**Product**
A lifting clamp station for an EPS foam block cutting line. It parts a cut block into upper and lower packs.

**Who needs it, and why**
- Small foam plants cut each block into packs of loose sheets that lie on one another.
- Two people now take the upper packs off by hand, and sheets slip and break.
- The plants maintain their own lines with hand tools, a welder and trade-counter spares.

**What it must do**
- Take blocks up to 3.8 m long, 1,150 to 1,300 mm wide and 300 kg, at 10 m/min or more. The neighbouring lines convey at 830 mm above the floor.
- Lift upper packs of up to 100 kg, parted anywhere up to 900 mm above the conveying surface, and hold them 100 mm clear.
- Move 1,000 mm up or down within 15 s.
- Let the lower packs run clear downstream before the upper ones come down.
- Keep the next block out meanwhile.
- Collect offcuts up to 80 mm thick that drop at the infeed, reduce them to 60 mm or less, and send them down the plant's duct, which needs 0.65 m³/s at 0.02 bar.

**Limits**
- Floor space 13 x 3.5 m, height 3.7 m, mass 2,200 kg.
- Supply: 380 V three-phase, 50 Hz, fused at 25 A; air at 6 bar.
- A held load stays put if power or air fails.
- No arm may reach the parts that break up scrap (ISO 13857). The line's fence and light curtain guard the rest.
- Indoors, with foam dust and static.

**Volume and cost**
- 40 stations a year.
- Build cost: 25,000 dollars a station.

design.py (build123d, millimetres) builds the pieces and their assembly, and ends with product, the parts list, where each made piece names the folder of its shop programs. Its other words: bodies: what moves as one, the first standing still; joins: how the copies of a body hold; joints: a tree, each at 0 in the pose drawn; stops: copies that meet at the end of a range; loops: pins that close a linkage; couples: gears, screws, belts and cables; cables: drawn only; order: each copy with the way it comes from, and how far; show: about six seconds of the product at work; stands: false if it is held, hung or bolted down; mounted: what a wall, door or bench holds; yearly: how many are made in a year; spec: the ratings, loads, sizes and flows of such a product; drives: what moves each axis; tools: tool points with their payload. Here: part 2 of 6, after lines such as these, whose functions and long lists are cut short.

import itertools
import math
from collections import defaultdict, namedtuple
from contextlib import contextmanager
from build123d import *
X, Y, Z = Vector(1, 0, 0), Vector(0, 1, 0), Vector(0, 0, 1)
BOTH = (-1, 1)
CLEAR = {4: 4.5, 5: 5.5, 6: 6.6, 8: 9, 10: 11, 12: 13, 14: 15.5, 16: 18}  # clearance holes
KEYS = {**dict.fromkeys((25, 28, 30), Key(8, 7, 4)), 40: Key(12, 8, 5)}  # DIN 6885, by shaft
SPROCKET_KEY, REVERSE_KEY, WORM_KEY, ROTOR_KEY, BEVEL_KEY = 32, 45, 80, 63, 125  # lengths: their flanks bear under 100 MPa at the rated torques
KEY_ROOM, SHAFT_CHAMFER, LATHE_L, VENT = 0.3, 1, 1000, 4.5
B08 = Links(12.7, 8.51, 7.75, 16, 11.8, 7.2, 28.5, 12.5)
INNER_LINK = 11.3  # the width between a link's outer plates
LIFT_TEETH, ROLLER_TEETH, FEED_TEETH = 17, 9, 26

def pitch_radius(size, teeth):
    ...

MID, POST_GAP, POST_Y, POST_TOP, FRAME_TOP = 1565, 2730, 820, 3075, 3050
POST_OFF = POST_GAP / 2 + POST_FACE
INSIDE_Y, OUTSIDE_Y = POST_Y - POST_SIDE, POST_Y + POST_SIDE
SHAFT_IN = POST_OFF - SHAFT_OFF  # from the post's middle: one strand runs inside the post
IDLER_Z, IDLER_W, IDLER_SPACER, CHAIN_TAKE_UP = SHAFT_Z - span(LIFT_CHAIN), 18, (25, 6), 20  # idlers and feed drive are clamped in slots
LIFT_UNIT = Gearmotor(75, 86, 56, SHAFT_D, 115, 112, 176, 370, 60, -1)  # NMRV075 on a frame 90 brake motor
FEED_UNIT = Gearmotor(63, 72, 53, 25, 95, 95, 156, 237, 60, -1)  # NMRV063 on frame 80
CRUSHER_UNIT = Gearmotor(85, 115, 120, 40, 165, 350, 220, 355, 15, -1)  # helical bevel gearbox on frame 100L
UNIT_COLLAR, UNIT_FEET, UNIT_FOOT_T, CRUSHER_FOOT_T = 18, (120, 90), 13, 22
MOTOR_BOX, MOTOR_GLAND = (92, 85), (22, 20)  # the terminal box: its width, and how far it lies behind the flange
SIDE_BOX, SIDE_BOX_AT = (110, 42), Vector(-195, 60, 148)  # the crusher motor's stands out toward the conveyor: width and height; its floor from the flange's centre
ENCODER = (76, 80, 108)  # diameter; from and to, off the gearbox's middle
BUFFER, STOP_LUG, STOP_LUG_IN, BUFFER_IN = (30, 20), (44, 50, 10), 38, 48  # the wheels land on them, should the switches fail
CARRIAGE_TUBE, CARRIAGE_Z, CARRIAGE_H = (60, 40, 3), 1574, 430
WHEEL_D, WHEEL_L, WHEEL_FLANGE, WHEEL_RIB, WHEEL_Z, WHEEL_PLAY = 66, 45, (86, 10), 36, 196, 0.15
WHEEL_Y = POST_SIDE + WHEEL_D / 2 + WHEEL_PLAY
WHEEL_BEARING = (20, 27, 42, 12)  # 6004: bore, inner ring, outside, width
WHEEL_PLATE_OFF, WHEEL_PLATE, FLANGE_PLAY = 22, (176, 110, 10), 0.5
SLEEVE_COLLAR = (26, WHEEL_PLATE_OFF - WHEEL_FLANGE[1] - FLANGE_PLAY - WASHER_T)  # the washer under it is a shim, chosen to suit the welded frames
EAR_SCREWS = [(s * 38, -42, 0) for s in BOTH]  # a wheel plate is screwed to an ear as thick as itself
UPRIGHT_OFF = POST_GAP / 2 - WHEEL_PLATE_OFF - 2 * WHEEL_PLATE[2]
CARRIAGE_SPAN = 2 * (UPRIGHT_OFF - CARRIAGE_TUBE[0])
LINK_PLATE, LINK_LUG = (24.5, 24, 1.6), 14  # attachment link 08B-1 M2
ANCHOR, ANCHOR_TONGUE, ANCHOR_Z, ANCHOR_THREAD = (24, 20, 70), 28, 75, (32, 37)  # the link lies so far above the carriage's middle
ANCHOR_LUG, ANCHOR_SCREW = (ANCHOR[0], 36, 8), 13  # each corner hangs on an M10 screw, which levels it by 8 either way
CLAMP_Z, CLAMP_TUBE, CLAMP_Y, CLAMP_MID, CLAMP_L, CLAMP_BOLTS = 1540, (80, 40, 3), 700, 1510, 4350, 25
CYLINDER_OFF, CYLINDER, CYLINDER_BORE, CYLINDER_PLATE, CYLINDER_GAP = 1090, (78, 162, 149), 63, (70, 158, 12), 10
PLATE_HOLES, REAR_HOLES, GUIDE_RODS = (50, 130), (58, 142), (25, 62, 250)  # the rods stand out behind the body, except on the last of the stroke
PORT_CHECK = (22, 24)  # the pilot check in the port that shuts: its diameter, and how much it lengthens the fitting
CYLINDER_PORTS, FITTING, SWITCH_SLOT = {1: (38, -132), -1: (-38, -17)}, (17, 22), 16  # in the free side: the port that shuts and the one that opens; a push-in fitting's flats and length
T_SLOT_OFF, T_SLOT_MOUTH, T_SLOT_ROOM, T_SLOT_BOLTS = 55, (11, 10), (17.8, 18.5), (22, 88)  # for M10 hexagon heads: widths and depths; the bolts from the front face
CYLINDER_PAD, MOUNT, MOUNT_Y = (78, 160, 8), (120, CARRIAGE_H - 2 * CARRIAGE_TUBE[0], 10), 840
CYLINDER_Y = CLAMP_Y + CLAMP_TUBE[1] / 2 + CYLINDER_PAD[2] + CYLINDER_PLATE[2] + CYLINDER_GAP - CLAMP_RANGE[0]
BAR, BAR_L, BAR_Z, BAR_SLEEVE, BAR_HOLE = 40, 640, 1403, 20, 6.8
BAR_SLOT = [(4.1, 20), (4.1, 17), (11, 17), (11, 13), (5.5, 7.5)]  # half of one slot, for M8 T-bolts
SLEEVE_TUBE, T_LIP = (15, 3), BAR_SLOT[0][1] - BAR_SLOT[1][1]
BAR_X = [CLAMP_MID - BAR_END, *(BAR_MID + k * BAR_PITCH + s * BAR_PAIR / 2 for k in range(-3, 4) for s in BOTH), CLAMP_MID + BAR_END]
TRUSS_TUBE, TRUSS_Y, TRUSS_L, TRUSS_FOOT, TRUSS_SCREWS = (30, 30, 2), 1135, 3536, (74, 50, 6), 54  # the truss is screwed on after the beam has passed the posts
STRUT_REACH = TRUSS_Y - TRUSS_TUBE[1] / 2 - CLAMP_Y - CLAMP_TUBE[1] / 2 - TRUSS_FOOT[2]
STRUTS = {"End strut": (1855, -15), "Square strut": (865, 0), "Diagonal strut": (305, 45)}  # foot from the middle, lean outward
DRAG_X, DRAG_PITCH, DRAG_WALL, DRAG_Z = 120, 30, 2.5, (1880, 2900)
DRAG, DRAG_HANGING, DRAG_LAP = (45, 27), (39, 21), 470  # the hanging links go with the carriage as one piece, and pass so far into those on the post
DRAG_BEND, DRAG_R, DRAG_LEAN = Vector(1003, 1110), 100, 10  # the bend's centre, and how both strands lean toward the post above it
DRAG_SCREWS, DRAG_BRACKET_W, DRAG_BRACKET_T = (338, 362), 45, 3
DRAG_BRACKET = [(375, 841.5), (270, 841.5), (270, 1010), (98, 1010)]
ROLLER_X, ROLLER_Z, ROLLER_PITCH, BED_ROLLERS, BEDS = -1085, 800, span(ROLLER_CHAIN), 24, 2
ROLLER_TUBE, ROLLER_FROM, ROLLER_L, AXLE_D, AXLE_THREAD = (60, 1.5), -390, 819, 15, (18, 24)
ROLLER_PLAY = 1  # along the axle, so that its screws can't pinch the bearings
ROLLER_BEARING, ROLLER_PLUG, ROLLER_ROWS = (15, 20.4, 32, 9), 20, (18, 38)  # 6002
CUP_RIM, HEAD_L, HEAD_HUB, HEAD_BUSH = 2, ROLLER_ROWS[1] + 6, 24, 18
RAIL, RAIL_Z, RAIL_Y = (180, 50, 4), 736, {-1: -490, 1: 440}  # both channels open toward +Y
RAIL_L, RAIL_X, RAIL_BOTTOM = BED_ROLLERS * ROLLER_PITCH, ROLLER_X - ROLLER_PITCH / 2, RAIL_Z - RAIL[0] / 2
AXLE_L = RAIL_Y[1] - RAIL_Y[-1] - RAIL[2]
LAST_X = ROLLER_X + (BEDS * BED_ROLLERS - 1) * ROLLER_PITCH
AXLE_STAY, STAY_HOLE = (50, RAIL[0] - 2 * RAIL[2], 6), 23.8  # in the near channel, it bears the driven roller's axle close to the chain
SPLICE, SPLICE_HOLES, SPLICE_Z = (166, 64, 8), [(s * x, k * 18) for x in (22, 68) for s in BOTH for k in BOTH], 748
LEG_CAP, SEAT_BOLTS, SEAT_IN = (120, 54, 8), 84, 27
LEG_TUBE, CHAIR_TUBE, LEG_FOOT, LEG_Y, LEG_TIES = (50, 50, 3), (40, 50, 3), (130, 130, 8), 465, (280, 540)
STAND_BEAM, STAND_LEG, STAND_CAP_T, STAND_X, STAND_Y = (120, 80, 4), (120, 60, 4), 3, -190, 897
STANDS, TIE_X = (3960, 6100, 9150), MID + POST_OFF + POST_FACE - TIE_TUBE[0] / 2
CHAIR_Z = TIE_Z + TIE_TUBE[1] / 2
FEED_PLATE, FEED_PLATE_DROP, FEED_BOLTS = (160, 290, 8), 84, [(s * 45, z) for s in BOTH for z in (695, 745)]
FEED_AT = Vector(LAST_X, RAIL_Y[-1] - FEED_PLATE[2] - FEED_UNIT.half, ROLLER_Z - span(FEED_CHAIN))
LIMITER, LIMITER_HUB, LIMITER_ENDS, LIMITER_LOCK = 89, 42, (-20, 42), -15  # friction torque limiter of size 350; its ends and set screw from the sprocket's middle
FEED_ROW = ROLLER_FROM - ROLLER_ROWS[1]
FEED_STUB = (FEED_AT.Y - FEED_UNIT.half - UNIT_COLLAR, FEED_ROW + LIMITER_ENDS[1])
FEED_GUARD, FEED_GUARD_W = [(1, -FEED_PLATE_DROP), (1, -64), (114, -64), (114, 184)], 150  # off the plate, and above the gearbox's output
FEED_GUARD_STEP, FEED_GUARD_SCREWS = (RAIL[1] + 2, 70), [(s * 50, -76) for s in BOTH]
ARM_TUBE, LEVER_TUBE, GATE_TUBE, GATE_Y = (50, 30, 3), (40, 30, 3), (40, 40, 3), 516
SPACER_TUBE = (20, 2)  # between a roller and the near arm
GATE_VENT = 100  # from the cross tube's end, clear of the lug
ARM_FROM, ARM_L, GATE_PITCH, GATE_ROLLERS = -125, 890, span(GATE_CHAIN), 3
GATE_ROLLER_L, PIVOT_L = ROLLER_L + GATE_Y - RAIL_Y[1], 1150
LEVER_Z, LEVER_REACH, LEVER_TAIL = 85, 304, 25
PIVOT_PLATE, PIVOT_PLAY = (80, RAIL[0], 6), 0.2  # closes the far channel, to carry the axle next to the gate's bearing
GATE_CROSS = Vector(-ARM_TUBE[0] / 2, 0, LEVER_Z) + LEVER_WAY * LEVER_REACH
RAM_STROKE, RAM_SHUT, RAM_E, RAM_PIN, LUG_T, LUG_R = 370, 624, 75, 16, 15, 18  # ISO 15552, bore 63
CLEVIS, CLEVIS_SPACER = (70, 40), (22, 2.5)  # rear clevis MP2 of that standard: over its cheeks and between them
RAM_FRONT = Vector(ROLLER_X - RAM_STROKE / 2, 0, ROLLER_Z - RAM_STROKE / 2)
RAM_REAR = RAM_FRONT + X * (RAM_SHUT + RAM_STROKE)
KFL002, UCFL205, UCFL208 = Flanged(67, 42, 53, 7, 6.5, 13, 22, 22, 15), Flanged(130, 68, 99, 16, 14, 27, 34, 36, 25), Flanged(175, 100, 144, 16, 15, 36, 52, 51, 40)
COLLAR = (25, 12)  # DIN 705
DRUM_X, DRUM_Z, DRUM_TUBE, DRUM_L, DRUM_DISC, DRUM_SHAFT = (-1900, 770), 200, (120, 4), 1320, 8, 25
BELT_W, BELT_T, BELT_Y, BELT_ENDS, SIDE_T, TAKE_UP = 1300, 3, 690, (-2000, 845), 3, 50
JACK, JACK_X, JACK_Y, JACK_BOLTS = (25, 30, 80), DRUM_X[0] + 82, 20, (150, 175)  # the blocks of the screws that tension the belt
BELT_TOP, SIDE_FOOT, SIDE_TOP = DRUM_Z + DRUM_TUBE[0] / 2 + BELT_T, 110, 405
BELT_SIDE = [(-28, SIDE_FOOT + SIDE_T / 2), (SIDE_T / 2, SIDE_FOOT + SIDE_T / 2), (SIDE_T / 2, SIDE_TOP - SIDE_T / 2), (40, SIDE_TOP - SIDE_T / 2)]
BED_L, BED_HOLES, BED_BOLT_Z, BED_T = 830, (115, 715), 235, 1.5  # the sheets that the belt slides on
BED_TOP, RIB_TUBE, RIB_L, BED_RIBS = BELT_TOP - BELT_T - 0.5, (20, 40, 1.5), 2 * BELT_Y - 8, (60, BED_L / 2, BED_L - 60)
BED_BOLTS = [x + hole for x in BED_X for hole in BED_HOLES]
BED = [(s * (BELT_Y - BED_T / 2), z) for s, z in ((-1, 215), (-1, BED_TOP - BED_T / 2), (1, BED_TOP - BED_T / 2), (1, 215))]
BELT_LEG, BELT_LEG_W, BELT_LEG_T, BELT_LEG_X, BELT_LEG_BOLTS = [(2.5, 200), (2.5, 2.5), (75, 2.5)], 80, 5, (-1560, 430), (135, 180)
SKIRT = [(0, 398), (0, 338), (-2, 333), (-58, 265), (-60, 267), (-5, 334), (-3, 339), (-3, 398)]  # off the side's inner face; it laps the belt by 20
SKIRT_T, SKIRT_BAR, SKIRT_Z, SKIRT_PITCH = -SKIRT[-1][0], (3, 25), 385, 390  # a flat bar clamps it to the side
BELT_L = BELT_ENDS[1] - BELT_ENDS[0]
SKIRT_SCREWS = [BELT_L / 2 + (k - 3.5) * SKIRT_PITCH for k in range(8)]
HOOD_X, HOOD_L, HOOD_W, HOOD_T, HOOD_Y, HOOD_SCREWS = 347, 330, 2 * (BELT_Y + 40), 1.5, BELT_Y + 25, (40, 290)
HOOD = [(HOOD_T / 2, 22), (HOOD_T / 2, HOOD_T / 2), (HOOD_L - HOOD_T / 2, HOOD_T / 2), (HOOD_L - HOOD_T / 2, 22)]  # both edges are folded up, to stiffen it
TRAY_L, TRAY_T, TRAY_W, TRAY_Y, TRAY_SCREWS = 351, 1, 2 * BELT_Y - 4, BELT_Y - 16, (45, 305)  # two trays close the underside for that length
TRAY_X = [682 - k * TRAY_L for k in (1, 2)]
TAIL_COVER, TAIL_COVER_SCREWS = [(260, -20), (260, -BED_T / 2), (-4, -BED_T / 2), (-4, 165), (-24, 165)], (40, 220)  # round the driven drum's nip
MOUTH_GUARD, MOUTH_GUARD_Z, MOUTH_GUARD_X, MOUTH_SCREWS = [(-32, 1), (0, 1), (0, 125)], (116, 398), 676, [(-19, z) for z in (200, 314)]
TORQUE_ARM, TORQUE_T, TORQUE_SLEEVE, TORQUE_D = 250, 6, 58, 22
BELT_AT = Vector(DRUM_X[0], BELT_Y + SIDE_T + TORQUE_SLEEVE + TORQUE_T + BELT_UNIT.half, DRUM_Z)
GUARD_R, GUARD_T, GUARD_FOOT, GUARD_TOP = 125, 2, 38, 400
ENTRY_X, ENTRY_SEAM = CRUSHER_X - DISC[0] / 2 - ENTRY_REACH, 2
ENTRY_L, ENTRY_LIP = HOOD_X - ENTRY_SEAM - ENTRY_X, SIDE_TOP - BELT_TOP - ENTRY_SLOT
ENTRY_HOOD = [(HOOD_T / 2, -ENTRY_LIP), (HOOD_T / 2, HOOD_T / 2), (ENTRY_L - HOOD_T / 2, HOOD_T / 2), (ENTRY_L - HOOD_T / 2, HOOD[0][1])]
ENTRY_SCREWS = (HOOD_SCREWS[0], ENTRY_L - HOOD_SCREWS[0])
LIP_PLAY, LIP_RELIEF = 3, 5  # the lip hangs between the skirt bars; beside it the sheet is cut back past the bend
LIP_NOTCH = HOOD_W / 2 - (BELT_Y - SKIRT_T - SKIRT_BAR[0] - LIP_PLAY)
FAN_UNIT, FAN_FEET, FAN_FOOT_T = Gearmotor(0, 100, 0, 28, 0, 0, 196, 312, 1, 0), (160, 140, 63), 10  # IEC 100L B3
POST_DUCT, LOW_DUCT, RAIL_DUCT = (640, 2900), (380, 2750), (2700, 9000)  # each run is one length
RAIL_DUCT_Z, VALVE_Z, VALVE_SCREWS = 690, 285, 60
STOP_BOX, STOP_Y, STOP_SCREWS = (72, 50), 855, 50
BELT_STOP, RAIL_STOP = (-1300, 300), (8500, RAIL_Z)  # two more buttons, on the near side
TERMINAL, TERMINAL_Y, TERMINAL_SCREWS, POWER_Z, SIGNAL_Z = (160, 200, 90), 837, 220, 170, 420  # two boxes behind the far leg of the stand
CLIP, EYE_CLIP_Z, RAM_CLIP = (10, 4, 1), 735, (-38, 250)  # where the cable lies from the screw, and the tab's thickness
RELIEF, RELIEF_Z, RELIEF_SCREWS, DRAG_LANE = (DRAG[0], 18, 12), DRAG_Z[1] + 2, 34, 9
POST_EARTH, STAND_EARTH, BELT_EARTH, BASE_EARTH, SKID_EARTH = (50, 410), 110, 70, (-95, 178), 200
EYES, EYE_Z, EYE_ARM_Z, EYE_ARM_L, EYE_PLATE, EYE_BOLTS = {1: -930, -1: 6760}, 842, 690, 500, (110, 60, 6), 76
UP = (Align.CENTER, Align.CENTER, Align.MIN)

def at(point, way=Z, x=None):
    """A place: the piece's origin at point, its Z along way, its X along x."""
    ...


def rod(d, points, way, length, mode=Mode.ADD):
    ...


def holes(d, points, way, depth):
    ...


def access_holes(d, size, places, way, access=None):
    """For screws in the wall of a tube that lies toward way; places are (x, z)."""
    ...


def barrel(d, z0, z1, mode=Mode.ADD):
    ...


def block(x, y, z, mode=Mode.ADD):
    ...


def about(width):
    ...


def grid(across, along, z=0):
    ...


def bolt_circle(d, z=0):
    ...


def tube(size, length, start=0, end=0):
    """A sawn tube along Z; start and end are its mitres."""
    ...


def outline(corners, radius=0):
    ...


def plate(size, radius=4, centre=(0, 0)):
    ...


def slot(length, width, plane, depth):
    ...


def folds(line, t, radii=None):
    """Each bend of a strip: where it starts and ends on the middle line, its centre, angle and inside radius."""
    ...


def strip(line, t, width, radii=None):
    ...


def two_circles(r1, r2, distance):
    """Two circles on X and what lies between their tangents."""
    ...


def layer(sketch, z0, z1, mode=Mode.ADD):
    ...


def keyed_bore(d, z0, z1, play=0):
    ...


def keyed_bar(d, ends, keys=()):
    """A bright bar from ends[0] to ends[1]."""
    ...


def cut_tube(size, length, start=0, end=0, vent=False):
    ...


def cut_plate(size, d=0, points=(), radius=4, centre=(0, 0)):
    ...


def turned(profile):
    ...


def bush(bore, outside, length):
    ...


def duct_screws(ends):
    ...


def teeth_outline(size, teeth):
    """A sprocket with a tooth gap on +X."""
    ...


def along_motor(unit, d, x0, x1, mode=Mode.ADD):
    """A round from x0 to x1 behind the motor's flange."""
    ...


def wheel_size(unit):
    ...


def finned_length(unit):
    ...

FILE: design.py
def gear_room(unit):
    barrel(wheel_size(unit) + 4, -16, 16, Mode.SUBTRACT)
    barrel(unit.bore + 17.2, -2 * unit.half, 2 * unit.half, Mode.SUBTRACT)
    along_motor(unit, 27, -unit.neck - unit.centres * 0.7, 1, Mode.SUBTRACT)


def make_worm_case(unit):
    with BuildPart() as case:
        block(about(2 * unit.size), (-unit.size, unit.centres * 1.55), about(2 * unit.half))
        fillet(case.edges().filter_by(Axis.Z), 6)
        for s in BOTH:  # webs between the corner lugs, and the face round the output
            block(about(1.5 * unit.size), (-0.8 * unit.size, unit.centres * 1.3), sorted((s * unit.half, s * (unit.half - 12))), Mode.SUBTRACT)
            rod(unit.circle + 22, [(0, 0, 0)], Z * s, unit.half)
            holes(8, bolt_circle(unit.circle, s * unit.half), Z * -s, 16)
        for k in range(-2, 4):  # cooling ribs
            block((unit.size - 5, unit.size), (k * unit.size / 4 - 5, k * unit.size / 4 + 5), about(unit.half * 1.3), Mode.SUBTRACT)
        rod(unit.motor * 0.5, [(-unit.size, unit.centres, 0)], -X, unit.neck - unit.size)
        along_motor(unit, unit.motor * 0.78, -10, 0)
        gear_room(unit)
        if unit == LIFT_UNIT:
            holes(11.5, [(x, -unit.size, z) for x, z, _ in grid(*UNIT_FEET)], Y, UNIT_FOOT_T)
            for i, j, _ in grid(2, 2):  # pockets over the feet
                block(sorted((i * 47, i * unit.size)), (UNIT_FOOT_T - unit.size, -47), sorted((j * 32, j * unit.half)), Mode.SUBTRACT)
    return case.part


def make_bevel_case():
    unit = CRUSHER_UNIT
    floor, top = -unit.size, 240
    with BuildPart() as case:
        layer(outline([(135, floor), (135, top), (-110, top), (-215, 170), (-215, floor)], 24), 20 - unit.half, unit.half - 20)
        fillet([edge for end in (0, -1) for edge in case.edges().group_by(Axis.Z)[end]], 14)
        layer(two_circles(102, 86, 146).rotate(Axis.Z, 90), *about(2 * unit.half))  # the cheeks, which hold the bearings of both spur stages
        fillet([edge for end in (0, -1) for edge in case.edges().group_by(Axis.Z)[end]], 12)
        for s in BOTH:
            rod(118, [(0, 146, 0)], Z * s, unit.half + 4)  # bearing cap
        bell = [(120, 0), (120, 85), (200, 118), (275, 124), (unit.neck - 14, 92), (unit.neck - 14, 101), (unit.neck, 101), (unit.neck, 0)]
        revolve(outline([(-x, unit.centres + r) for x, r in bell]), Axis((0, unit.centres, 0), X))
        layer(outline([(70, top - 4), (-240, top + 8), (-290, 195), (70, 195)]), *about(22))  # top rib
        block((122, 142), (floor, top + 20), about(2 * unit.half + 14))  # end foot
        holes(CLEAR[12], [(142, y, s * (unit.half - 12)) for y in (-50, top - 25) for s in BOTH], -X, 20)
        block((-200, 142), (floor, floor + CRUSHER_FOOT_T), about(2 * unit.half + 66))  # bottom foot
        block((142, 150), (-65, 210), about(170))  # cover
        rod(12, [(150, y, s * 70) for y in (-50, 32, 113, 195) for s in BOTH], X, 6)
        rod(26, [(150, 95, 0)], X, 8)  # oil sight glass
        rod(18, [(-75, top, -60)], Y, 12)  # breather
        gear_room(unit)
        holes(CLEAR[12], [(x, floor, z) for x, z in CRUSHER_FEET], Y, CRUSHER_FOOT_T)
    return case.part


def make_gear_wheel(unit):
    with BuildPart() as wheel:
        barrel(unit.bore + 17, -unit.half, unit.half + UNIT_COLLAR)
        barrel(wheel_size(unit), -15, 15)
        keyed_bore(unit.bore, -unit.half, unit.half + UNIT_COLLAR)
        holes(6, [(0, 0, unit.half + UNIT_COLLAR / 2)], Y, unit.bore)
    return wheel.part


def motor_box(unit):
    """The terminal box: the place of its floor, its width and its height."""
    flange = Vector(-unit.neck, unit.centres, 0)
    if unit == CRUSHER_UNIT:
        return at(flange + SIDE_BOX_AT, Y, X), *SIDE_BOX
    return at(flange - X * MOTOR_BOX[1], -Z if unit == FAN_UNIT else Y, X) * Pos(0, 0, unit.motor * 0.4), MOTOR_BOX[0], unit.motor * 0.1 + 38


def motor_gland(unit):
    """Its mouth, and the way the cable leaves."""
    place, width, height = motor_box(unit)
    if unit == CRUSHER_UNIT:
        return place.position + Z * width / 4 - Y * MOTOR_GLAND[1], -Y
    way = -X if unit == FAN_UNIT else Z * unit.gland
    return (place * Pos(0, 0, height - 20)).position + way * (width / 2 + MOTOR_GLAND[1]), way


def make_motor_frame(unit):
    d, length = unit.motor, finned_length(unit)
    with BuildPart() as frame:
        with BuildSketch(Plane((-unit.neck - 30, unit.centres, 0), x_dir=Y, z_dir=-X)):
            Circle(d * 0.43)
            with PolarLocations(d * 0.45, 28):
                Rectangle(d * 0.1, 4)
        extrude(amount=length - 30)
        along_motor(unit, d * 0.78, 0, 12)
        along_motor(unit, d * 0.94, 12, 30)
        place, width, height = motor_box(unit)
        with Locations(place):
            Box(width, width, height, align=UP)
            with Locations((0, 0, height)):
                Box(width + 6, width + 6, 8, align=UP)
                with GridLocations(width - 14, width - 14, 2, 2):
                    Cylinder(4, 11, align=UP)  # the lid's screws
        if unit == CRUSHER_UNIT:
            x, y, z = place.position
            block((x - 35, x + 35), (y - 15, y + 25), (d * 0.3, z - width / 4))  # the box's neck
            block((-unit.neck - 200, -unit.neck - 90), (unit.centres + d * 0.35, unit.centres + d / 2 + 2), about(84))  # the pad for the rating plate
        mouth, way = motor_gland(unit)
        rod(MOTOR_GLAND[0], [mouth], -way, MOTOR_GLAND[1])
        if unit == FAN_UNIT:
            across, along, first = FAN_FEET
            for s in BOTH:
                block((-first - along - 18, -first + 18), (-unit.size, FAN_FOOT_T - unit.size), sorted((s * 45, s * (across / 2 + 20))))
                block((-first - along - 18, -first + 18), (-unit.size, -60), sorted((s * 45, s * 60)))
                holes(12, [(-x, -unit.size, s * across / 2) for x in (first, first + along)], Y, FAN_FOOT_T)
                holes(28, [(-x, FAN_FOOT_T - unit.size, s * across / 2) for x in (first, first + along)], Y, 32)
            with Locations((-70, d / 2 + 12, 0)):
                Torus(14, 4)  # lifting eye
            rod(14, [(-70, d * 0.4, 0)], Y, d * 0.1 + 1)
        along_motor(unit, d * 0.5 + 1, 35, length - 20, Mode.SUBTRACT)
        along_motor(unit, rotor_shaft(unit) + 0.1, -1, length + 1, Mode.SUBTRACT)
    return frame.part


def rotor_shaft(unit):
    return 28 if unit == FAN_UNIT else 20


def make_motor_cowl(unit):
    with BuildPart() as cowl:
        along_motor(unit, unit.motor, finned_length(unit), unit.length)
        fillet(cowl.edges().sort_by(Axis.X)[0], 14)
        along_motor(unit, unit.motor - 26, finned_length(unit), unit.length - 2, Mode.SUBTRACT)
        with BuildSketch(Plane((-unit.neck - unit.length, unit.centres, 0), z_dir=X)):
            for k in (0.38, 0.3, 0.22):  # grille
                Circle(unit.motor * (k + 0.015))
                Circle(unit.motor * (k - 0.015), mode=Mode.SUBTRACT)
            with PolarLocations(0, 3):
                Rectangle(unit.motor, 8, mode=Mode.SUBTRACT)
        extrude(amount=2, mode=Mode.SUBTRACT)
        if unit == LIFT_UNIT:
            along_motor(unit, 34, unit.length, unit.length + 20)  # cap over the shaft's end
    return cowl.part


def make_motor_rotor(unit):
    with BuildPart() as rotor:
        along_motor(unit, rotor_shaft(unit), -unit.neck, unit.length - 12)
        along_motor(unit, unit.motor * 0.5, 40, finned_length(unit) - 25)
        with Locations(at((-unit.neck - unit.length + 26, unit.centres, 0), X)):
            with PolarLocations(0, 3):
                Box(unit.motor * 0.72, 3, 24)  # fan
        if unit == FAN_UNIT:
            along_motor(unit, unit.bore, -66, 0)
            block((25, 62), (0, unit.bore / 2 + 3), about(KEYS[unit.bore].width))
        else:
            rod(25, [(-unit.centres * 0.6, unit.centres, 0)], X, unit.centres * 1.2)  # worm or pinion
    return rotor.part


def make_lift_brake():
    start = finned_length(LIFT_UNIT)
    with BuildPart() as brake:
        along_motor(LIFT_UNIT, 128, start, start + 58)
        along_motor(LIFT_UNIT, 132, start, start + 9)
        along_motor(LIFT_UNIT, 20.2, start, start + 58, Mode.SUBTRACT)
    return brake.part


def make_encoder_body():
    d, z0, z1 = ENCODER
    foot = bolt_circle(LIFT_UNIT.circle, LIFT_UNIT.half)[3]
    with BuildPart() as body:
        barrel(d, z0, z1)
        layer(two_circles(d / 2, 9, LIFT_UNIT.circle / 2).rotate(Axis.Z, 45), z0, z0 + 3)  # torque stay
        rod(16, [foot], Z, z0 - LIFT_UNIT.half)
        holes(CLEAR[8], [foot], Z, z1)
        barrel(40.1, z0, z1, Mode.SUBTRACT)
    return body.part


def make_encoder_hub():
    with BuildPart() as hub:
        barrel(40, ENCODER[1], ENCODER[2] + 14)
        barrel(LIFT_UNIT.bore, ENCODER[1], ENCODER[2] + 14, Mode.SUBTRACT)
        holes(6, [(0, 0, ENCODER[2] + 7)], Y, 20)
    return hub.part


def make_buffer():
    with BuildPart() as buffer:
        barrel(BUFFER[0], 0, BUFFER[1])
        barrel(8, -20, 0)
    return buffer.part


# ---------------------------------------------------------------- Carriages and clamps
WHEEL_SEAT = WHEEL_BEARING[2] / 2 - 0.04
WHEEL_PROFILE = [(WHEEL_SEAT + 0.5, 0), (WHEEL_FLANGE[0] / 2 - 1, 0), (WHEEL_FLANGE[0] / 2, 1), (WHEEL_FLANGE[0] / 2, WHEEL_FLANGE[1] - 1), (WHEEL_FLANGE[0] / 2 - 1, WHEEL_FLANGE[1]),
                 (WHEEL_D / 2, WHEEL_FLANGE[1]), (WHEEL_D / 2, WHEEL_L - 1), (WHEEL_D / 2 - 1, WHEEL_L), (WHEEL_SEAT + 0.5, WHEEL_L), (WHEEL_SEAT, WHEEL_L - 0.5),
                 (WHEEL_SEAT, WHEEL_L - WHEEL_BEARING[3]), (WHEEL_RIB / 2, WHEEL_L - WHEEL_BEARING[3]), (WHEEL_RIB / 2, WHEEL_BEARING[3]), (WHEEL_SEAT, WHEEL_BEARING[3]), (WHEEL_SEAT, 0.5)]
SLEEVE_L, SLEEVE_SEAT = SLEEVE_COLLAR[1] + WHEEL_L, WHEEL_BEARING[0] / 2 + 0.005  # k5
SLEEVE_PROFILE = [(CLEAR[12] / 2, 0), (SLEEVE_COLLAR[0] / 2, 0), (SLEEVE_COLLAR[0] / 2, SLEEVE_COLLAR[1]), (SLEEVE_SEAT, SLEEVE_COLLAR[1]),
                  (SLEEVE_SEAT, SLEEVE_L - 0.5), (SLEEVE_SEAT - 0.5, SLEEVE_L), (CLEAR[12] / 2, SLEEVE_L)]
STRAND_X = POST_OFF - UPRIGHT_OFF - SHAFT_IN - pitch_radius(B08, LIFT_TEETH)
DRAG_BRACKET_LINE = [(x - DRAG_BRACKET[0][0], y - DRAG_BRACKET[0][1]) for x, y in DRAG_BRACKET]
DRAG_Y, DRAG_END = OUTSIDE_Y + DRAG[1] / 2, Vector(DRAG_BRACKET[-1][1] - (DRAG_BRACKET_T + DRAG_HANGING[1]) / 2, CARRIAGE_Z + (CARRIAGE_H - CARRIAGE_TUBE[0]) / 2)
CLAMP_FROM = CLAMP_MID - CLAMP_L / 2
TRUSS_FEET = [MID + e * foot for e in BOTH for foot, _ in STRUTS.values()]


def make_carriage_upright():
    return cut_tube(CARRIAGE_TUBE, CARRIAGE_H)


def make_carriage_bottom_tube():
    return cut_tube(CARRIAGE_TUBE, CARRIAGE_SPAN, vent=True)


def make_carriage_top_tube():
    with BuildPart() as top:
        tube(CARRIAGE_TUBE, CARRIAGE_SPAN)
        access_holes(6, CARRIAGE_TUBE, [(0, x - MID + CARRIAGE_SPAN / 2) for x in DRAG_SCREWS], Y)
    return top.part


def ear_corners():
    w, h, _ = WHEEL_PLATE
    return [(-w / 2, -20), (-25, 25 - h), (25, 25 - h), (w / 2, -20)]


def make_wheel_ear():
    with BuildPart() as ear:
        extrude(outline(ear_corners(), 6), amount=WHEEL_PLATE[2], dir=Z)
        holes(8, EAR_SCREWS, Z, WHEEL_PLATE[2])
    return ear.part


def make_wheel_plate():
    w, _, t = WHEEL_PLATE
    with BuildPart() as part:
        extrude(outline([(-w / 2, 25), *ear_corners(), (w / 2, 25)], 14), amount=t, dir=Z)
        holes(CLEAR[12], [(s * WHEEL_Y, 0, 0) for s in BOTH], Z, t)  # the play sets the wheels to the post
        holes(CLEAR[8], EAR_SCREWS, Z, t)
    return part.part


def make_guide_wheel():
    return turned(WHEEL_PROFILE)


def make_wheel_sleeve():
    return turned(SLEEVE_PROFILE)


def make_bearing_ring(size, outer):
    return bush(size[1] + 0.1, size[2], size[3]) if outer else bush(size[0], size[1], size[3])


def make_chain_anchor():
    """Its back, on x = 0, bears on the upright; its tongue lies between the link's lugs."""
    depth, width, length = ANCHOR
    with BuildPart() as anchor:
        block((0, depth), about(width), (0, length - ANCHOR_TONGUE))
        block((0, depth), about(INNER_LINK), (length - ANCHOR_TONGUE, length))
        holes(CLEAR[4], [(STRAND_X - LINK_LUG, -width / 2, length - (ANCHOR_TONGUE + s * B08.pitch) / 2) for s in BOTH], Y, width)
        for d, deep in zip((10, 8.5), ANCHOR_THREAD):
            holes(d, [(ANCHOR_SCREW, 0, 0)], Z, deep)
    return anchor.part


def make_anchor_lug():
    """Its edge on x = 0 is welded to the upright."""
    return cut_plate(ANCHOR_LUG, CLEAR[10], [(ANCHOR_SCREW, 0, 0)], 2, (ANCHOR_LUG[0] / 2, 0))


def make_attachment_plate():
    """The outer plate of one link, with its lug toward -X; its pins through the chain are left out"""
    return cut_plate(LINK_PLATE, CLEAR[4], [(-LINK_LUG, s * B08.pitch / 2, 0) for s in BOTH], 3, ((B08.plate - LINK_PLATE[0]) / 2, 0))


def make_cylinder_mount():
    """The origin lies on the cylinder's axis at its front face; +X looks outward."""
    middle = (MOUNT_Y - CYLINDER_Y, CARRIAGE_Z - CLAMP_Z)
    return cut_plate(MOUNT, CLEAR[10], [(x, s * T_SLOT_OFF, 0) for x in T_SLOT_BOLTS for s in BOTH], centre=middle)


def make_cylinder_pad():
    return cut_plate(CYLINDER_PAD, CLEAR[10], grid(*PLATE_HOLES))


def make_guided_cylinder_body():
    """The T-slots open toward +X."""
    (w, h, length), (d, off, _) = CYLINDER, GUIDE_RODS
    with BuildPart() as body:
        block(about(w), about(h), (-length, 0))
        chamfer(body.edges().filter_by(Axis.Z), 2)
        for s in BOTH:
            for y in (-SWITCH_SLOT, SWITCH_SLOT):
                block(sorted((s * w / 2, s * (w / 2 - 3))), (y - 2.5, y + 2.5), (-length, 0), Mode.SUBTRACT)
            for (width, depth), start in ((T_SLOT_MOUTH, 0), (T_SLOT_ROOM, T_SLOT_MOUTH[1])):
                block((w / 2 - depth, w / 2 - start), (s * T_SLOT_OFF - width / 2, s * T_SLOT_OFF + width / 2), (-length, 0), Mode.SUBTRACT)
        holes(d + 0.1, [(0, s * off, 0) for s in BOTH], -Z, length)
        holes(d + 5, [(0, s * off, -length) for s in BOTH], Z, 40)
        holes(8.5, grid(*REAR_HOLES, -length), Z, 22)
        holes(5, [(0, s * 40, -length) for s in BOTH], Z, 8)
        barrel(CYLINDER_BORE, -136, -16, Mode.SUBTRACT)
        barrel(20.1, -16, 0, Mode.SUBTRACT)
        barrel(CYLINDER_BORE + 3, -length, 3 - length, Mode.SUBTRACT)  # the rear cover lies sunk behind its circlip
        barrel(CYLINDER_BORE - 9, -length, 6 - length, Mode.SUBTRACT)
        ports = [(-w / 2, *port) for port in CYLINDER_PORTS.values()]
        with BuildSketch(*[Plane(port, z_dir=-X) for port in ports]) as flats:
            RegularPolygon(FITTING[0] / 2, 6, major_radius=False)
        extrude(flats.sketch, amount=FITTING[1] / 2, dir=-X)
        rod(FITTING[0] - 4, ports, -X, FITTING[1])
        check = Vector(ports[0]) - X * (FITTING[1] / 2)
        rod(PORT_CHECK[0], [check], -X, PORT_CHECK[1])
        rod(FITTING[0] - 4, [check], -X, PORT_CHECK[1] + FITTING[1] / 2)
        rod(8, [check - X * (PORT_CHECK[1] / 2)], Y, PORT_CHECK[0] / 2 + 5)  # hand vent
        holes(13, [(x, -y, z) for x, y, z in ports], X, 2)  # the spare ports' plugs
    return body.part

def make_guided_cylinder_slide():
    (w, h, t), (d, off, length) = CYLINDER_PLATE, GUIDE_RODS
    with BuildPart() as slide:
        block(about(w), about(h), (CYLINDER_GAP, CYLINDER_GAP + t))
        rod(d, [(0, s * off, CYLINDER_GAP) for s in BOTH], -Z, length)
        chamfer(slide.edges().group_by(Axis.Z)[0], 1.5)
        barrel(20, -116, CYLINDER_GAP)
        barrel(CYLINDER_BORE - 0.1, -136, -116)
        holes(10, grid(*PLATE_HOLES, CYLINDER_GAP), Z, t)
    return slide.part


def make_clamp_beam():
    """+Y looks outward."""
    with BuildPart() as beam:
        tube(CLAMP_TUBE, CLAMP_L)
        access_holes(8, CLAMP_TUBE, [(s * CLAMP_BOLTS, x - CLAMP_FROM) for x in BAR_X for s in BOTH], Y)
        access_holes(6, CLAMP_TUBE, [(s * TRUSS_SCREWS / 2, x - CLAMP_FROM) for x in TRUSS_FEET for s in BOTH], Y, CAP_D[6] + 1)
    return beam.part


def make_bar_sleeve():
    return cut_tube(SLEEVE_TUBE, BAR_SLEEVE + CLAMP_TUBE[1] - CLAMP_TUBE[2])


def make_clamp_bar():
    face = [(BAR / 2 - 2, BAR / 2), *BAR_SLOT, *[(-x, y) for x, y in BAR_SLOT[::-1]], (2 - BAR / 2, BAR / 2)]
    with BuildPart() as bar:
        with BuildSketch():
            Polygon(*[Vector(*p).rotate(Axis.Z, 90 * k) for k in range(4) for p in face], align=None)
            Circle(BAR_HOLE / 2, mode=Mode.SUBTRACT)
            with GridLocations(30.5, 30.5, 2, 2):
                Rectangle(4.5, 4.5, mode=Mode.SUBTRACT)
        extrude(amount=BAR_L)
    return bar.part


def make_truss_chord():
    return cut_tube(TRUSS_TUBE, TRUSS_L)


def strut(name):
    angle = STRUTS[name][1]
    return cut_tube(TRUSS_TUBE, STRUT_REACH / math.cos(math.radians(angle)), angle, angle, vent=True)


def make_end_strut():
    return strut("End strut")


def make_square_strut():
    return strut("Square strut")


def make_diagonal_strut():
    return strut("Diagonal strut")


def make_truss_foot():
    return cut_plate(TRUSS_FOOT, CLEAR[6], [(s * TRUSS_SCREWS / 2, 0, 0) for s in BOTH], 3)


def make_drag_chain_bracket():
    with BuildPart() as bracket:
        strip(DRAG_BRACKET_LINE, DRAG_BRACKET_T, DRAG_BRACKET_W)
        holes(CLEAR[6], [(x - DRAG_BRACKET[0][0], -2, DRAG_BRACKET_W / 2) for x in DRAG_SCREWS], Y, 4)
        holes(CLEAR[6], [(DRAG_X - DRAG_BRACKET[0][0], DRAG_BRACKET_LINE[-1][1] - 2, DRAG_BRACKET_W / 2)], Y, 4)
    return bracket.part


def drag_corners():
    """The hanging chain's way, as (outward, up): off the post, round the bend in three corners, and up to the bracket."""
    bend = [DRAG_BEND + (X * DRAG_R / math.cos(math.radians(30))).rotate(Axis.Z, DRAG_LEAN + a) for a in (210, 270, 330)]
    leave, reach = [Vector(y, corner.Y + abs(corner.X - y) / math.tan(math.radians(DRAG_LEAN))) for y, corner in ((DRAG_Y, bend[0]), (DRAG_END.X, bend[-1]))]
    return [leave, *bend, reach]


def link_gaps(size):
    """What lies open at one link: its pin lies on Z, the next one on +X, and the inside of the bend toward +Y."""
    w, h = size
    with BuildPart() as gaps:
        block((0.25 * DRAG_PITCH, 0.75 * DRAG_PITCH), (0, h), about(w - 2 * DRAG_WALL))  # the window between two crossbars
        for s in BOTH:
            layer(outline([(0, s * (h / 2 - 4)), (3, s * h), (-3, s * h)]), *about(w + 2))
        with BuildSketch() as seam:  # the round end of a side plate, and its pin
            Circle(h / 2 - 1.5)
            Circle(h / 2 - 3, mode=Mode.SUBTRACT)
            Rectangle(h, h, align=(Align.MIN, Align.CENTER), mode=Mode.SUBTRACT)
            Circle(3)
        for s in BOTH:
            layer(seam.sketch, s * w / 2 - 1, s * w / 2 + 1)
    return gaps.part


def drag_links(size, line, plain=0):
    """Links along a line on XY; its last plain millimetres are the end connector."""
    w, h = size
    edges, here = [], line[0]
    for start, end, centre, angle, _ in folds(line, 0, [DRAG_R] * len(line)):
        edges += [Edge.make_line(here, start)] if (start - here).length > 0.01 else []
        edges.append(Edge.make_three_point_arc(start, centre + (start - centre).rotate(Axis.Z, angle / 2), here := end))
    path = Wire([*edges, Edge.make_line(here, line[-1])])
    with BuildSketch(Plane(line[0], x_dir=Z, z_dir=path % 0)) as section:
        Rectangle(w, h)
        Rectangle(w - 2 * DRAG_WALL, h - 2 * DRAG_WALL, mode=Mode.SUBTRACT)
    sweep(section.sketch, path)
    pins = [path @ (1 - along / path.length) for along in range(plain, round(path.length), DRAG_PITCH)][::-1]
    gaps = link_gaps(size)
    with Locations(*[at(pin, Z, following - pin) for pin, following in zip(pins, pins[1:])]):
        add(gaps, mode=Mode.SUBTRACT)


def make_drag_chain_loop():
    """+X looks away from the post, +Y up."""
    with BuildPart() as loop:
        drag_links(DRAG_HANGING, [Vector(DRAG_Y, DRAG_Z[0] + DRAG_LAP), *drag_corners(), DRAG_END + Y * DRAG_BRACKET_W / 2], DRAG_BRACKET_W)
        block((DRAG_END.X - DRAG_HANGING[1], DRAG_END.X), [DRAG_END.Y + s * DRAG_BRACKET_W for s in (-0.5, 1)], about(DRAG_HANGING[0] - 2 * DRAG_WALL), Mode.SUBTRACT)
        holes(CLEAR[6], [DRAG_END], X, DRAG_HANGING[1])
    return loop.part


def make_drag_chain_run():
    """The links that always lie on the post, with the lug that they hang by; +X looks away from the post, +Y up."""
    with BuildPart() as run:
        drag_links(DRAG, [Vector(DRAG_Y, z) for z in DRAG_Z[::-1]])
        block((OUTSIDE_Y, OUTSIDE_Y + DRAG_WALL), (DRAG_Z[1], RELIEF_Z + RELIEF[2] + 2), about(DRAG[0]))
        holes(CLEAR[4], [(OUTSIDE_Y, RELIEF_Z + RELIEF[2] / 2, s * RELIEF_SCREWS / 2) for s in BOTH], X, DRAG_WALL)
    return run.part


# ---------------------------------------------------------------- Conveyor
SUPPORTS = (STAND_X, TIE_X, *STANDS)
JOINTS_X = [RAIL_X + k * RAIL_L for k in range(1, BEDS)]
FEED_KEYS = [(FEED_AT.Y, WORM_KEY), (FEED_ROW + sum(LIMITER_ENDS) / 2, SPROCKET_KEY)]


def conveyor_rail(bed, side):
    """The web lies on y = 0 and +X points down."""
    w, h, t = RAIL
    start = RAIL_X + bed * RAIL_L
    drilled = [(CLEAR[8] if k else AXLE_D + PIVOT_PLAY, ROLLER_X + k * ROLLER_PITCH, ROLLER_Z) for k in range(BEDS * BED_ROLLERS)]
    drilled += [(CLEAR[8], joint + x, SPLICE_Z + z) for joint in JOINTS_X for x, z in SPLICE_HOLES]
    drilled += [(CLEAR[8], EYES[side] + s * EYE_BOLTS / 2, EYE_ARM_Z) for s in BOTH]
    drilled += [(CLEAR[10], LAST_X + x, z) for x, z in FEED_BOLTS if side < 0]
    drilled += [(4, x, RAIL_DUCT_Z) for x in duct_screws(RAIL_DUCT) if side > 0]
    drilled += [(4, RAIL_STOP[0] + s * STOP_SCREWS / 2, RAIL_STOP[1] + s * STOP_SCREWS / 2) for s in BOTH if side < 0]
    drilled = [hole for hole in drilled if start < hole[1] < start + RAIL_L]
    with BuildPart() as rail:
        extrude(outline([(-w / 2, 0), (w / 2, 0), (w / 2, h), (w / 2 - t, h), (w / 2 - t, t), (t - w / 2, t), (t - w / 2, h), (-w / 2, h)]), amount=RAIL_L, dir=Z)
        for size in sorted({hole[0] for hole in drilled}):
            holes(size, [(RAIL_Z - z, 0, x - start) for d, x, z in drilled if d == size], Y, t)
        holes(CLEAR[10], [(w / 2, SEAT_IN, x + s * SEAT_BOLTS / 2 - start) for x in SUPPORTS for s in BOTH if start < x < start + RAIL_L], -X, t)
    return rail.part


def make_near_infeed_rail():
    return conveyor_rail(0, -1)


def make_far_infeed_rail():
    return conveyor_rail(0, 1)


def make_near_outfeed_rail():
    return conveyor_rail(1, -1)


def make_far_outfeed_rail():
    return conveyor_rail(1, 1)


def make_axle_stay():
    return cut_plate(AXLE_STAY, STAY_HOLE, [(0, ROLLER_Z - RAIL_Z, 0)], 2)


def make_splice_plate():
    return cut_plate(SPLICE, 8, SPLICE_HOLES)


def make_leg_cap():
    return cut_plate(LEG_CAP, CLEAR[10], [(s * SEAT_BOLTS / 2, SEAT_IN - RAIL[1] / 2, 0) for s in BOTH], 2)


def make_rail_chair():
    return cut_tube(CHAIR_TUBE, RAIL_BOTTOM - LEG_CAP[2] - CHAIR_Z, vent=True)


def make_conveyor_leg():
    return cut_tube(LEG_TUBE, RAIL_BOTTOM - LEG_CAP[2] - LEG_FOOT[2], vent=True)


def make_conveyor_tie():
    return cut_tube(LEG_TUBE, 2 * LEG_Y - LEG_TUBE[1], vent=True)


def make_leg_foot():
    return cut_plate(LEG_FOOT, CLEAR[12], [(s * 48, s * 48, 0) for s in BOTH], 8)


def make_stand_beam():
    """+Y is up."""
    top, wall = STAND_BEAM[1] / 2, STAND_BEAM[2]
    with BuildPart() as beam:
        tube(STAND_BEAM, 2 * STAND_Y)
        access_holes(10, STAND_BEAM, [(s * SEAT_BOLTS / 2, STAND_Y - y - SEAT_IN) for y in RAIL_Y.values() for s in BOTH], Y)
        holes(4, [(s * STOP_SCREWS / 2, top, STAND_Y - STOP_Y - s * STOP_SCREWS / 2) for s in BOTH], -Y, wall)
        holes(4, [(RAM_CLIP[0], -top, STAND_Y - RAM_CLIP[1])], Y, wall)
    return beam.part


def make_stand_cap():
    return cut_plate((*STAND_BEAM[:2], STAND_CAP_T), radius=2 * STAND_BEAM[2])


def make_stand_leg():
    """The holes for the terminal boxes also vent it."""
    w, h, wall = STAND_LEG
    with BuildPart() as leg:
        tube(STAND_LEG, RAIL_BOTTOM - STAND_BEAM[1] - LEG_FOOT[2])
        holes(4, [(0, h / 2, STAND_EARTH - LEG_FOOT[2])], -Y, wall)
        holes(4, [(-w / 2, 0, z + s * TERMINAL_SCREWS / 2 - LEG_FOOT[2]) for z in (POWER_Z, SIGNAL_Z) for s in BOTH], X, wall)
    return leg.part


def make_stand_foot():
    return cut_plate((STAND_LEG[0], LEG_FOOT[1], LEG_FOOT[2]), CLEAR[12], [(0, s * 48, 0) for s in BOTH])


def make_roller_tube():
    return cut_tube(ROLLER_TUBE, ROLLER_L)


def make_gate_roller_tube():
    return cut_tube(ROLLER_TUBE, GATE_ROLLER_L)


def tapped_axle(length):
    with BuildPart() as axle:
        barrel(AXLE_D, 0, length)
        for d, depth in zip((8, 6.8), AXLE_THREAD):
            holes(d, [(0, 0, 0)], Z, depth)
            holes(d, [(0, 0, length)], -Z, depth)
    return axle.part


def make_roller_axle():
    return tapped_axle(AXLE_L)


def make_gate_roller_axle():
    return tapped_axle(2 * GATE_Y)


def make_pivot_axle():
    return keyed_bar(AXLE_D, (0, PIVOT_L))


def bearing_cup():
    """What enters the tube along +Z, with the bearing's outer ring and seals."""
    d, wall = ROLLER_TUBE
    barrel(d, -CUP_RIM, 0)
    barrel(d - 2 * wall, 0, ROLLER_PLUG)
    barrel(d - 2 * wall - 4, ROLLER_BEARING[3] + 2, ROLLER_PLUG, Mode.SUBTRACT)


def roller_ring(reach, cup):
    """The bearing's inner ring with the distance bush that reaches the rail; it slides on the axle."""
    with BuildPart() as ring:
        barrel(ROLLER_BEARING[1], -CUP_RIM, ROLLER_BEARING[3] + 1)
        barrel(HEAD_BUSH, -reach, 0)
        barrel(ROLLER_BEARING[1] + 3, -reach, -cup - 0.1)
        barrel(ROLLER_BEARING[0] + 0.1, -reach, ROLLER_BEARING[3] + 1, Mode.SUBTRACT)
    return ring.part


def make_roller_head_ring():
    return roller_ring(ROLLER_FROM - RAIL_Y[-1] - RAIL[2], HEAD_L)


def make_roller_cap_ring():
    return roller_ring(RAIL_Y[1] - ROLLER_FROM - ROLLER_L - ROLLER_PLAY, CUP_RIM)


def make_roller_cap():
    with BuildPart() as cap:
        bearing_cup()
        barrel(ROLLER_BEARING[1] + 0.1, -CUP_RIM, ROLLER_PLUG, Mode.SUBTRACT)
    return cap.part


def make_roller_head():
    with BuildPart() as head:
        bearing_cup()
        barrel(HEAD_HUB, -HEAD_L, 0)
        for row in ROLLER_ROWS:
            layer(teeth_outline(B08, ROLLER_TEETH), -row - B08.tooth / 2, -row + B08.tooth / 2)
        barrel(HEAD_BUSH + 0.1, -HEAD_L, 0, Mode.SUBTRACT)
        barrel(ROLLER_BEARING[1] + 0.1, -CUP_RIM - 0.1, ROLLER_PLUG, Mode.SUBTRACT)
    return head.part


def make_feed_plate():
    """The origin lies on the gearbox's output."""
    with BuildPart() as part:
        plate(FEED_PLATE, 8, (0, FEED_PLATE[1] / 2 - FEED_PLATE_DROP))
        holes(FEED_UNIT.bore + 21, [(0, 0, 0)], Z, FEED_PLATE[2])
        holes(CLEAR[8], bolt_circle(FEED_UNIT.circle), Z, FEED_PLATE[2])
        holes(6, FEED_GUARD_SCREWS, Z, FEED_PLATE[2])
        for x, z in FEED_BOLTS:
            slot(CLEAR[10] + CHAIN_TAKE_UP, CLEAR[10], Plane((x, z - FEED_AT.Z, 0), x_dir=Y, z_dir=Z), FEED_PLATE[2])
    return part.part


def make_feed_shaft():
    return keyed_bar(FEED_UNIT.bore, FEED_STUB, FEED_KEYS)


def make_torque_limiter():
    """With the sprocket between its linings; the disc springs and their nut lie toward +Z."""
    back, front = LIMITER_ENDS
    with BuildPart() as limiter:
        layer(teeth_outline(B08, FEED_TEETH), *about(B08.tooth))
        barrel(LIMITER_HUB, back, front)
        barrel(LIMITER, -10, 14)
        hexagon(60, 14, 32)
        keyed_bore(FEED_UNIT.bore, back, front)
        holes(6, [(0, 0, LIMITER_LOCK)], Y, LIMITER_HUB)
    return limiter.part


def make_feed_guard_band():
    with BuildPart() as band:
        strip(FEED_GUARD, GUARD_T, FEED_GUARD_W)
        holes(CLEAR[6], [(0, z, FEED_GUARD_W / 2 + x) for x, z in FEED_GUARD_SCREWS], X, GUARD_T)
    return band.part


def make_feed_guard_cheek():
    """It steps in under the rail."""
    (_, low), (out, top), (step, under) = *FEED_GUARD[1::2], FEED_GUARD_STEP
    low, out = low - GUARD_T / 2, out + GUARD_T / 2
    with BuildPart() as cheek:
        extrude(outline([(0, low), (out, low), (out, top), (step, top), (step, under), (0, under)], 3), amount=GUARD_T, dir=Z)
    return cheek.part


# ---------------------------------------------------------------- Gate
GATE_LUG_L = (RAM_FRONT - Vector(ROLLER_X, 0, ROLLER_Z) - GATE_CROSS).length - GATE_TUBE[0] / 2


def make_gate_arm():
    """+Y looks outward."""
    h = ARM_TUBE[1]
    with BuildPart() as arm:
        tube(ARM_TUBE, ARM_L)
        holes(AXLE_D + 3, [(0, h / 2, -ARM_FROM)], -Y, h)
        access_holes(8, ARM_TUBE, [(0, k * GATE_PITCH - ARM_FROM) for k in range(1, GATE_ROLLERS + 1)], -Y)
        access_holes(6, ARM_TUBE, [(0, s * KFL002.bolts / 2 - ARM_FROM) for s in BOTH], Y)
    return arm.part


def make_gate_lever():
    return cut_tube(LEVER_TUBE, LEVER_REACH + LEVER_TAIL, start=45)


def make_arm_sleeve():
    """It carries a roller screw's pull to the arm's inner wall."""
    return cut_tube(SLEEVE_TUBE, ARM_TUBE[1] - ARM_TUBE[2])


def make_pivot_plate():
    return cut_plate(PIVOT_PLATE, AXLE_D + PIVOT_PLAY, [(0, ROLLER_Z - RAIL_Z, 0)], 2)


def make_gate_spacer():
    return cut_tube(SPACER_TUBE, GATE_Y + RAIL_Y[-1] + RAIL[2])


def make_gate_cross_tube():
    with BuildPart() as part:
        tube(GATE_TUBE, 2 * GATE_Y)
        holes(VENT, [(0, -GATE_TUBE[1] / 2, GATE_VENT)], Y, GATE_TUBE[2])
    return part.part


def lug(length, r=LUG_R, hole=RAM_PIN, t=LUG_T):
    """A plate round an eye at the origin."""
    with BuildPart() as part:
        with BuildSketch():
            Circle(r)
            Rectangle(length, 2 * r, align=(Align.MIN, Align.CENTER))
        extrude(amount=t)
        holes(hole, [(0, 0, 0)], Z, t)
    return part.part


def make_gate_lug():
    return lug(GATE_LUG_L)


def make_stand_lug():
    return lug(STAND_X - STAND_BEAM[0] / 2 - RAM_REAR.X)


def make_clevis_spacer():
    return cut_tube(CLEVIS_SPACER, (CLEVIS[1] - LUG_T) / 2 - 0.5)


def clevis(z, width, gap, reach):
    block(about(2 * RAM_PIN), about(gap), (z - reach, z + reach), Mode.SUBTRACT)
    holes(RAM_PIN, [(0, -width / 2, z)], Y, width)


def make_gate_cylinder_barrel():
    """The rear pin lies on Y."""
    rear, front, cap = 32, 32 + 121 + RAM_STROKE, 36
    with BuildPart() as body:
        for z in (rear, front - cap):
            block(about(RAM_E), about(RAM_E), (z, z + cap))
        block(about(RAM_E - 4), about(RAM_E - 4), (rear, front))
        fillet(body.edges().filter_by(Axis.Z), 8)
        barrel(45, front, front + 27)
        block(about(2 * RAM_PIN), about(CLEVIS[0]), (-RAM_PIN, rear))
        block(about(RAM_E - 4), about(RAM_E - 4), (21, rear))
        clevis(0, *CLEVIS, 21)
        barrel(63, rear + cap, front - cap, Mode.SUBTRACT)
        barrel(20.1, front - cap, front + 27, Mode.SUBTRACT)
    return body.part


def make_gate_cylinder_rod():
    with BuildPart() as ram:
        barrel(62.9, 68, 117)
        barrel(20, 117, RAM_SHUT - 4 * RAM_PIN)
        block(about(2 * RAM_PIN), about(2 * RAM_PIN), (RAM_SHUT - 4 * RAM_PIN, RAM_SHUT + RAM_PIN + 3))
        clevis(RAM_SHUT, 2 * RAM_PIN, RAM_PIN, 28)
    return ram.part


def make_flange_bearing(size):
    """An oval housing with its outer ring; the bolts lie on X."""
    with BuildPart() as housing:
        for turn in (0, 180):
            layer(two_circles(size.width / 2, (size.length - size.bolts) / 2, size.bolts / 2).rotate(Axis.Z, turn), 0, size.flange)
        barrel(size.width - 4, 0, size.hub)
        barrel(size.ring + 0.1, 0, size.hub, Mode.SUBTRACT)
        barrel(size.width - 14, size.hub - 2, size.hub, Mode.SUBTRACT)
        holes(size.hole, [(s * size.bolts / 2, 0, 0) for s in BOTH], Z, size.flange)
    return housing.part


def make_flange_ring(size):
    with BuildPart() as ring:
        barrel(size.ring, 1, size.reach)
        barrel(size.bore, 1, size.reach, Mode.SUBTRACT)
        holes(6, [(0, 0, size.reach - 4.5)], Y, size.ring)
    return ring.part


def make_collar():
    with BuildPart() as collar:
        barrel(COLLAR[0], 0, COLLAR[1])
        barrel(AXLE_D, 0, COLLAR[1], Mode.SUBTRACT)
        holes(6, [(0, 0, COLLAR[1] / 2)], Y, COLLAR[0])
    return collar.part


# ---------------------------------------------------------------- Scrap belt
TORQUE_PROFILE = [(CLEAR[10] / 2, 0), (TORQUE_D / 2, 0), (TORQUE_D / 2, TORQUE_SLEEVE), (CLEAR[10] / 2, TORQUE_SLEEVE)]
TAIL_KEYS = [(BELT_AT.Y, WORM_KEY)]


def belt_side(side):
    """+X looks outward, +Y up."""
    def spot(x, z):
        return Vector(0, z, x - BELT_ENDS[0] if side > 0 else BELT_ENDS[1] - x)

    with BuildPart() as part:
        strip(BELT_SIDE, SIDE_T, BELT_L)
        holes(CLEAR[8], [spot(x, BED_BOLT_Z) for x in BED_BOLTS] + [spot(x, z) for x in BELT_LEG_X for z in BELT_LEG_BOLTS], X, SIDE_T)
        over = [ENTRY_X + hole for hole in ENTRY_SCREWS] + [HOOD_X + hole for hole in HOOD_SCREWS]
        holes(CLEAR[6], [spot(x, SIDE_TOP) + X * (HOOD_Y - BELT_Y) for x in over], -Y, SIDE_T)
        holes(CLEAR[6], [spot(BELT_ENDS[0] + along, SKIRT_Z) for along in SKIRT_SCREWS], X, SIDE_T)
        holes(CLEAR[8], [spot(JACK_X, z) for z in JACK_BOLTS], X, SIDE_T)
        under = [x + hole for x in TRAY_X for hole in TRAY_SCREWS] + [BELT_ENDS[0] + hole for hole in TAIL_COVER_SCREWS]
        holes(6, [spot(x, SIDE_FOOT) + X * (TRAY_Y - BELT_Y) for x in under], Y, SIDE_T)
        holes(6, [spot(MOUTH_GUARD_X + x, z) for x, z in MOUTH_SCREWS], X, SIDE_T)
        for d, offsets in ((DRUM_SHAFT + 3, (0,)), (CLEAR[14], about(UCFL205.bolts))):
            holes(d, [spot(DRUM_X[1] + x, DRUM_Z) for x in offsets], X, SIDE_T)
            for z in offsets:  # the tail drum slides, to tension and track the belt
                slot(d + TAKE_UP, d, Plane(spot(DRUM_X[0], DRUM_Z + z), x_dir=Z, z_dir=X), SIDE_T)
        if side > 0:
            slot(CLEAR[10] + TAKE_UP, CLEAR[10], Plane(spot(DRUM_X[0] + TORQUE_ARM, DRUM_Z), x_dir=Z, z_dir=X), SIDE_T)
        else:
            holes(4, [spot(BELT_STOP[0] + s * STOP_SCREWS / 2, BELT_STOP[1] + s * STOP_SCREWS / 2) for s in BOTH], X, SIDE_T)
    return part.part


def make_near_belt_side():
    return belt_side(-1)


def make_far_belt_side():
    return belt_side(1)


def make_belt_bed():
    with BuildPart() as bed:
        strip(BED, BED_T, BED_L)
        holes(CLEAR[8], [(-BELT_Y, BED_BOLT_Z, z) for z in BED_HOLES], X, 2 * BELT_Y)
    return bed.part


def make_belt_leg():
    with BuildPart() as leg:
        strip(BELT_LEG, BELT_LEG_T, BELT_LEG_W)
        holes(CLEAR[8], [(0, z, BELT_LEG_W / 2) for z in BELT_LEG_BOLTS], X, BELT_LEG_T)
        holes(CLEAR[12], [(50, 0, BELT_LEG_W / 2)], Y, BELT_LEG_T)
        holes(4, [(0, BELT_EARTH, BELT_LEG_W / 2)], X, BELT_LEG_T)
    return leg.part


def make_belt_skirt():
    with BuildPart() as skirt:
        extrude(outline(SKIRT), amount=BELT_L, dir=Z)
        holes(CLEAR[6], [(0, SKIRT_Z, along) for along in SKIRT_SCREWS], -X, SKIRT_T)
    return skirt.part


def make_skirt_bar():
    t, width = SKIRT_BAR
    with BuildPart() as bar:
        block(about(t), about(width), (0, BELT_L))
        holes(CLEAR[6], [(t / 2, 0, along) for along in SKIRT_SCREWS], -X, t)
    return bar.part


def make_belt_hood():
    with BuildPart() as hood:
        strip(HOOD, HOOD_T, HOOD_W)
        holes(CLEAR[6], [(along, 0, HOOD_W / 2 + s * HOOD_Y) for along in HOOD_SCREWS for s in BOTH], Y, HOOD_T)
    return hood.part


def make_entry_hood():
    """Its front edge is folded down as a lip, its rear edge up."""
    with BuildPart() as hood:
        strip(ENTRY_HOOD, HOOD_T, HOOD_W)
        for z in (0, HOOD_W - LIP_NOTCH):
            block((0, LIP_RELIEF), (-ENTRY_LIP, HOOD_T), (z, z + LIP_NOTCH), Mode.SUBTRACT)
        holes(CLEAR[6], [(along, 0, HOOD_W / 2 + s * HOOD_Y) for along in ENTRY_SCREWS for s in BOTH], Y, HOOD_T)
    return hood.part


def make_belt_rib():
    return cut_tube(RIB_TUBE, RIB_L)

def under_cover(line, t, screws):
    with BuildPart() as cover:
        strip(line, t, TRAY_W)
        holes(CLEAR[6], [(x, 0, TRAY_W / 2 + s * TRAY_Y) for x in screws for s in BOTH], -Y, t)
    return cover.part
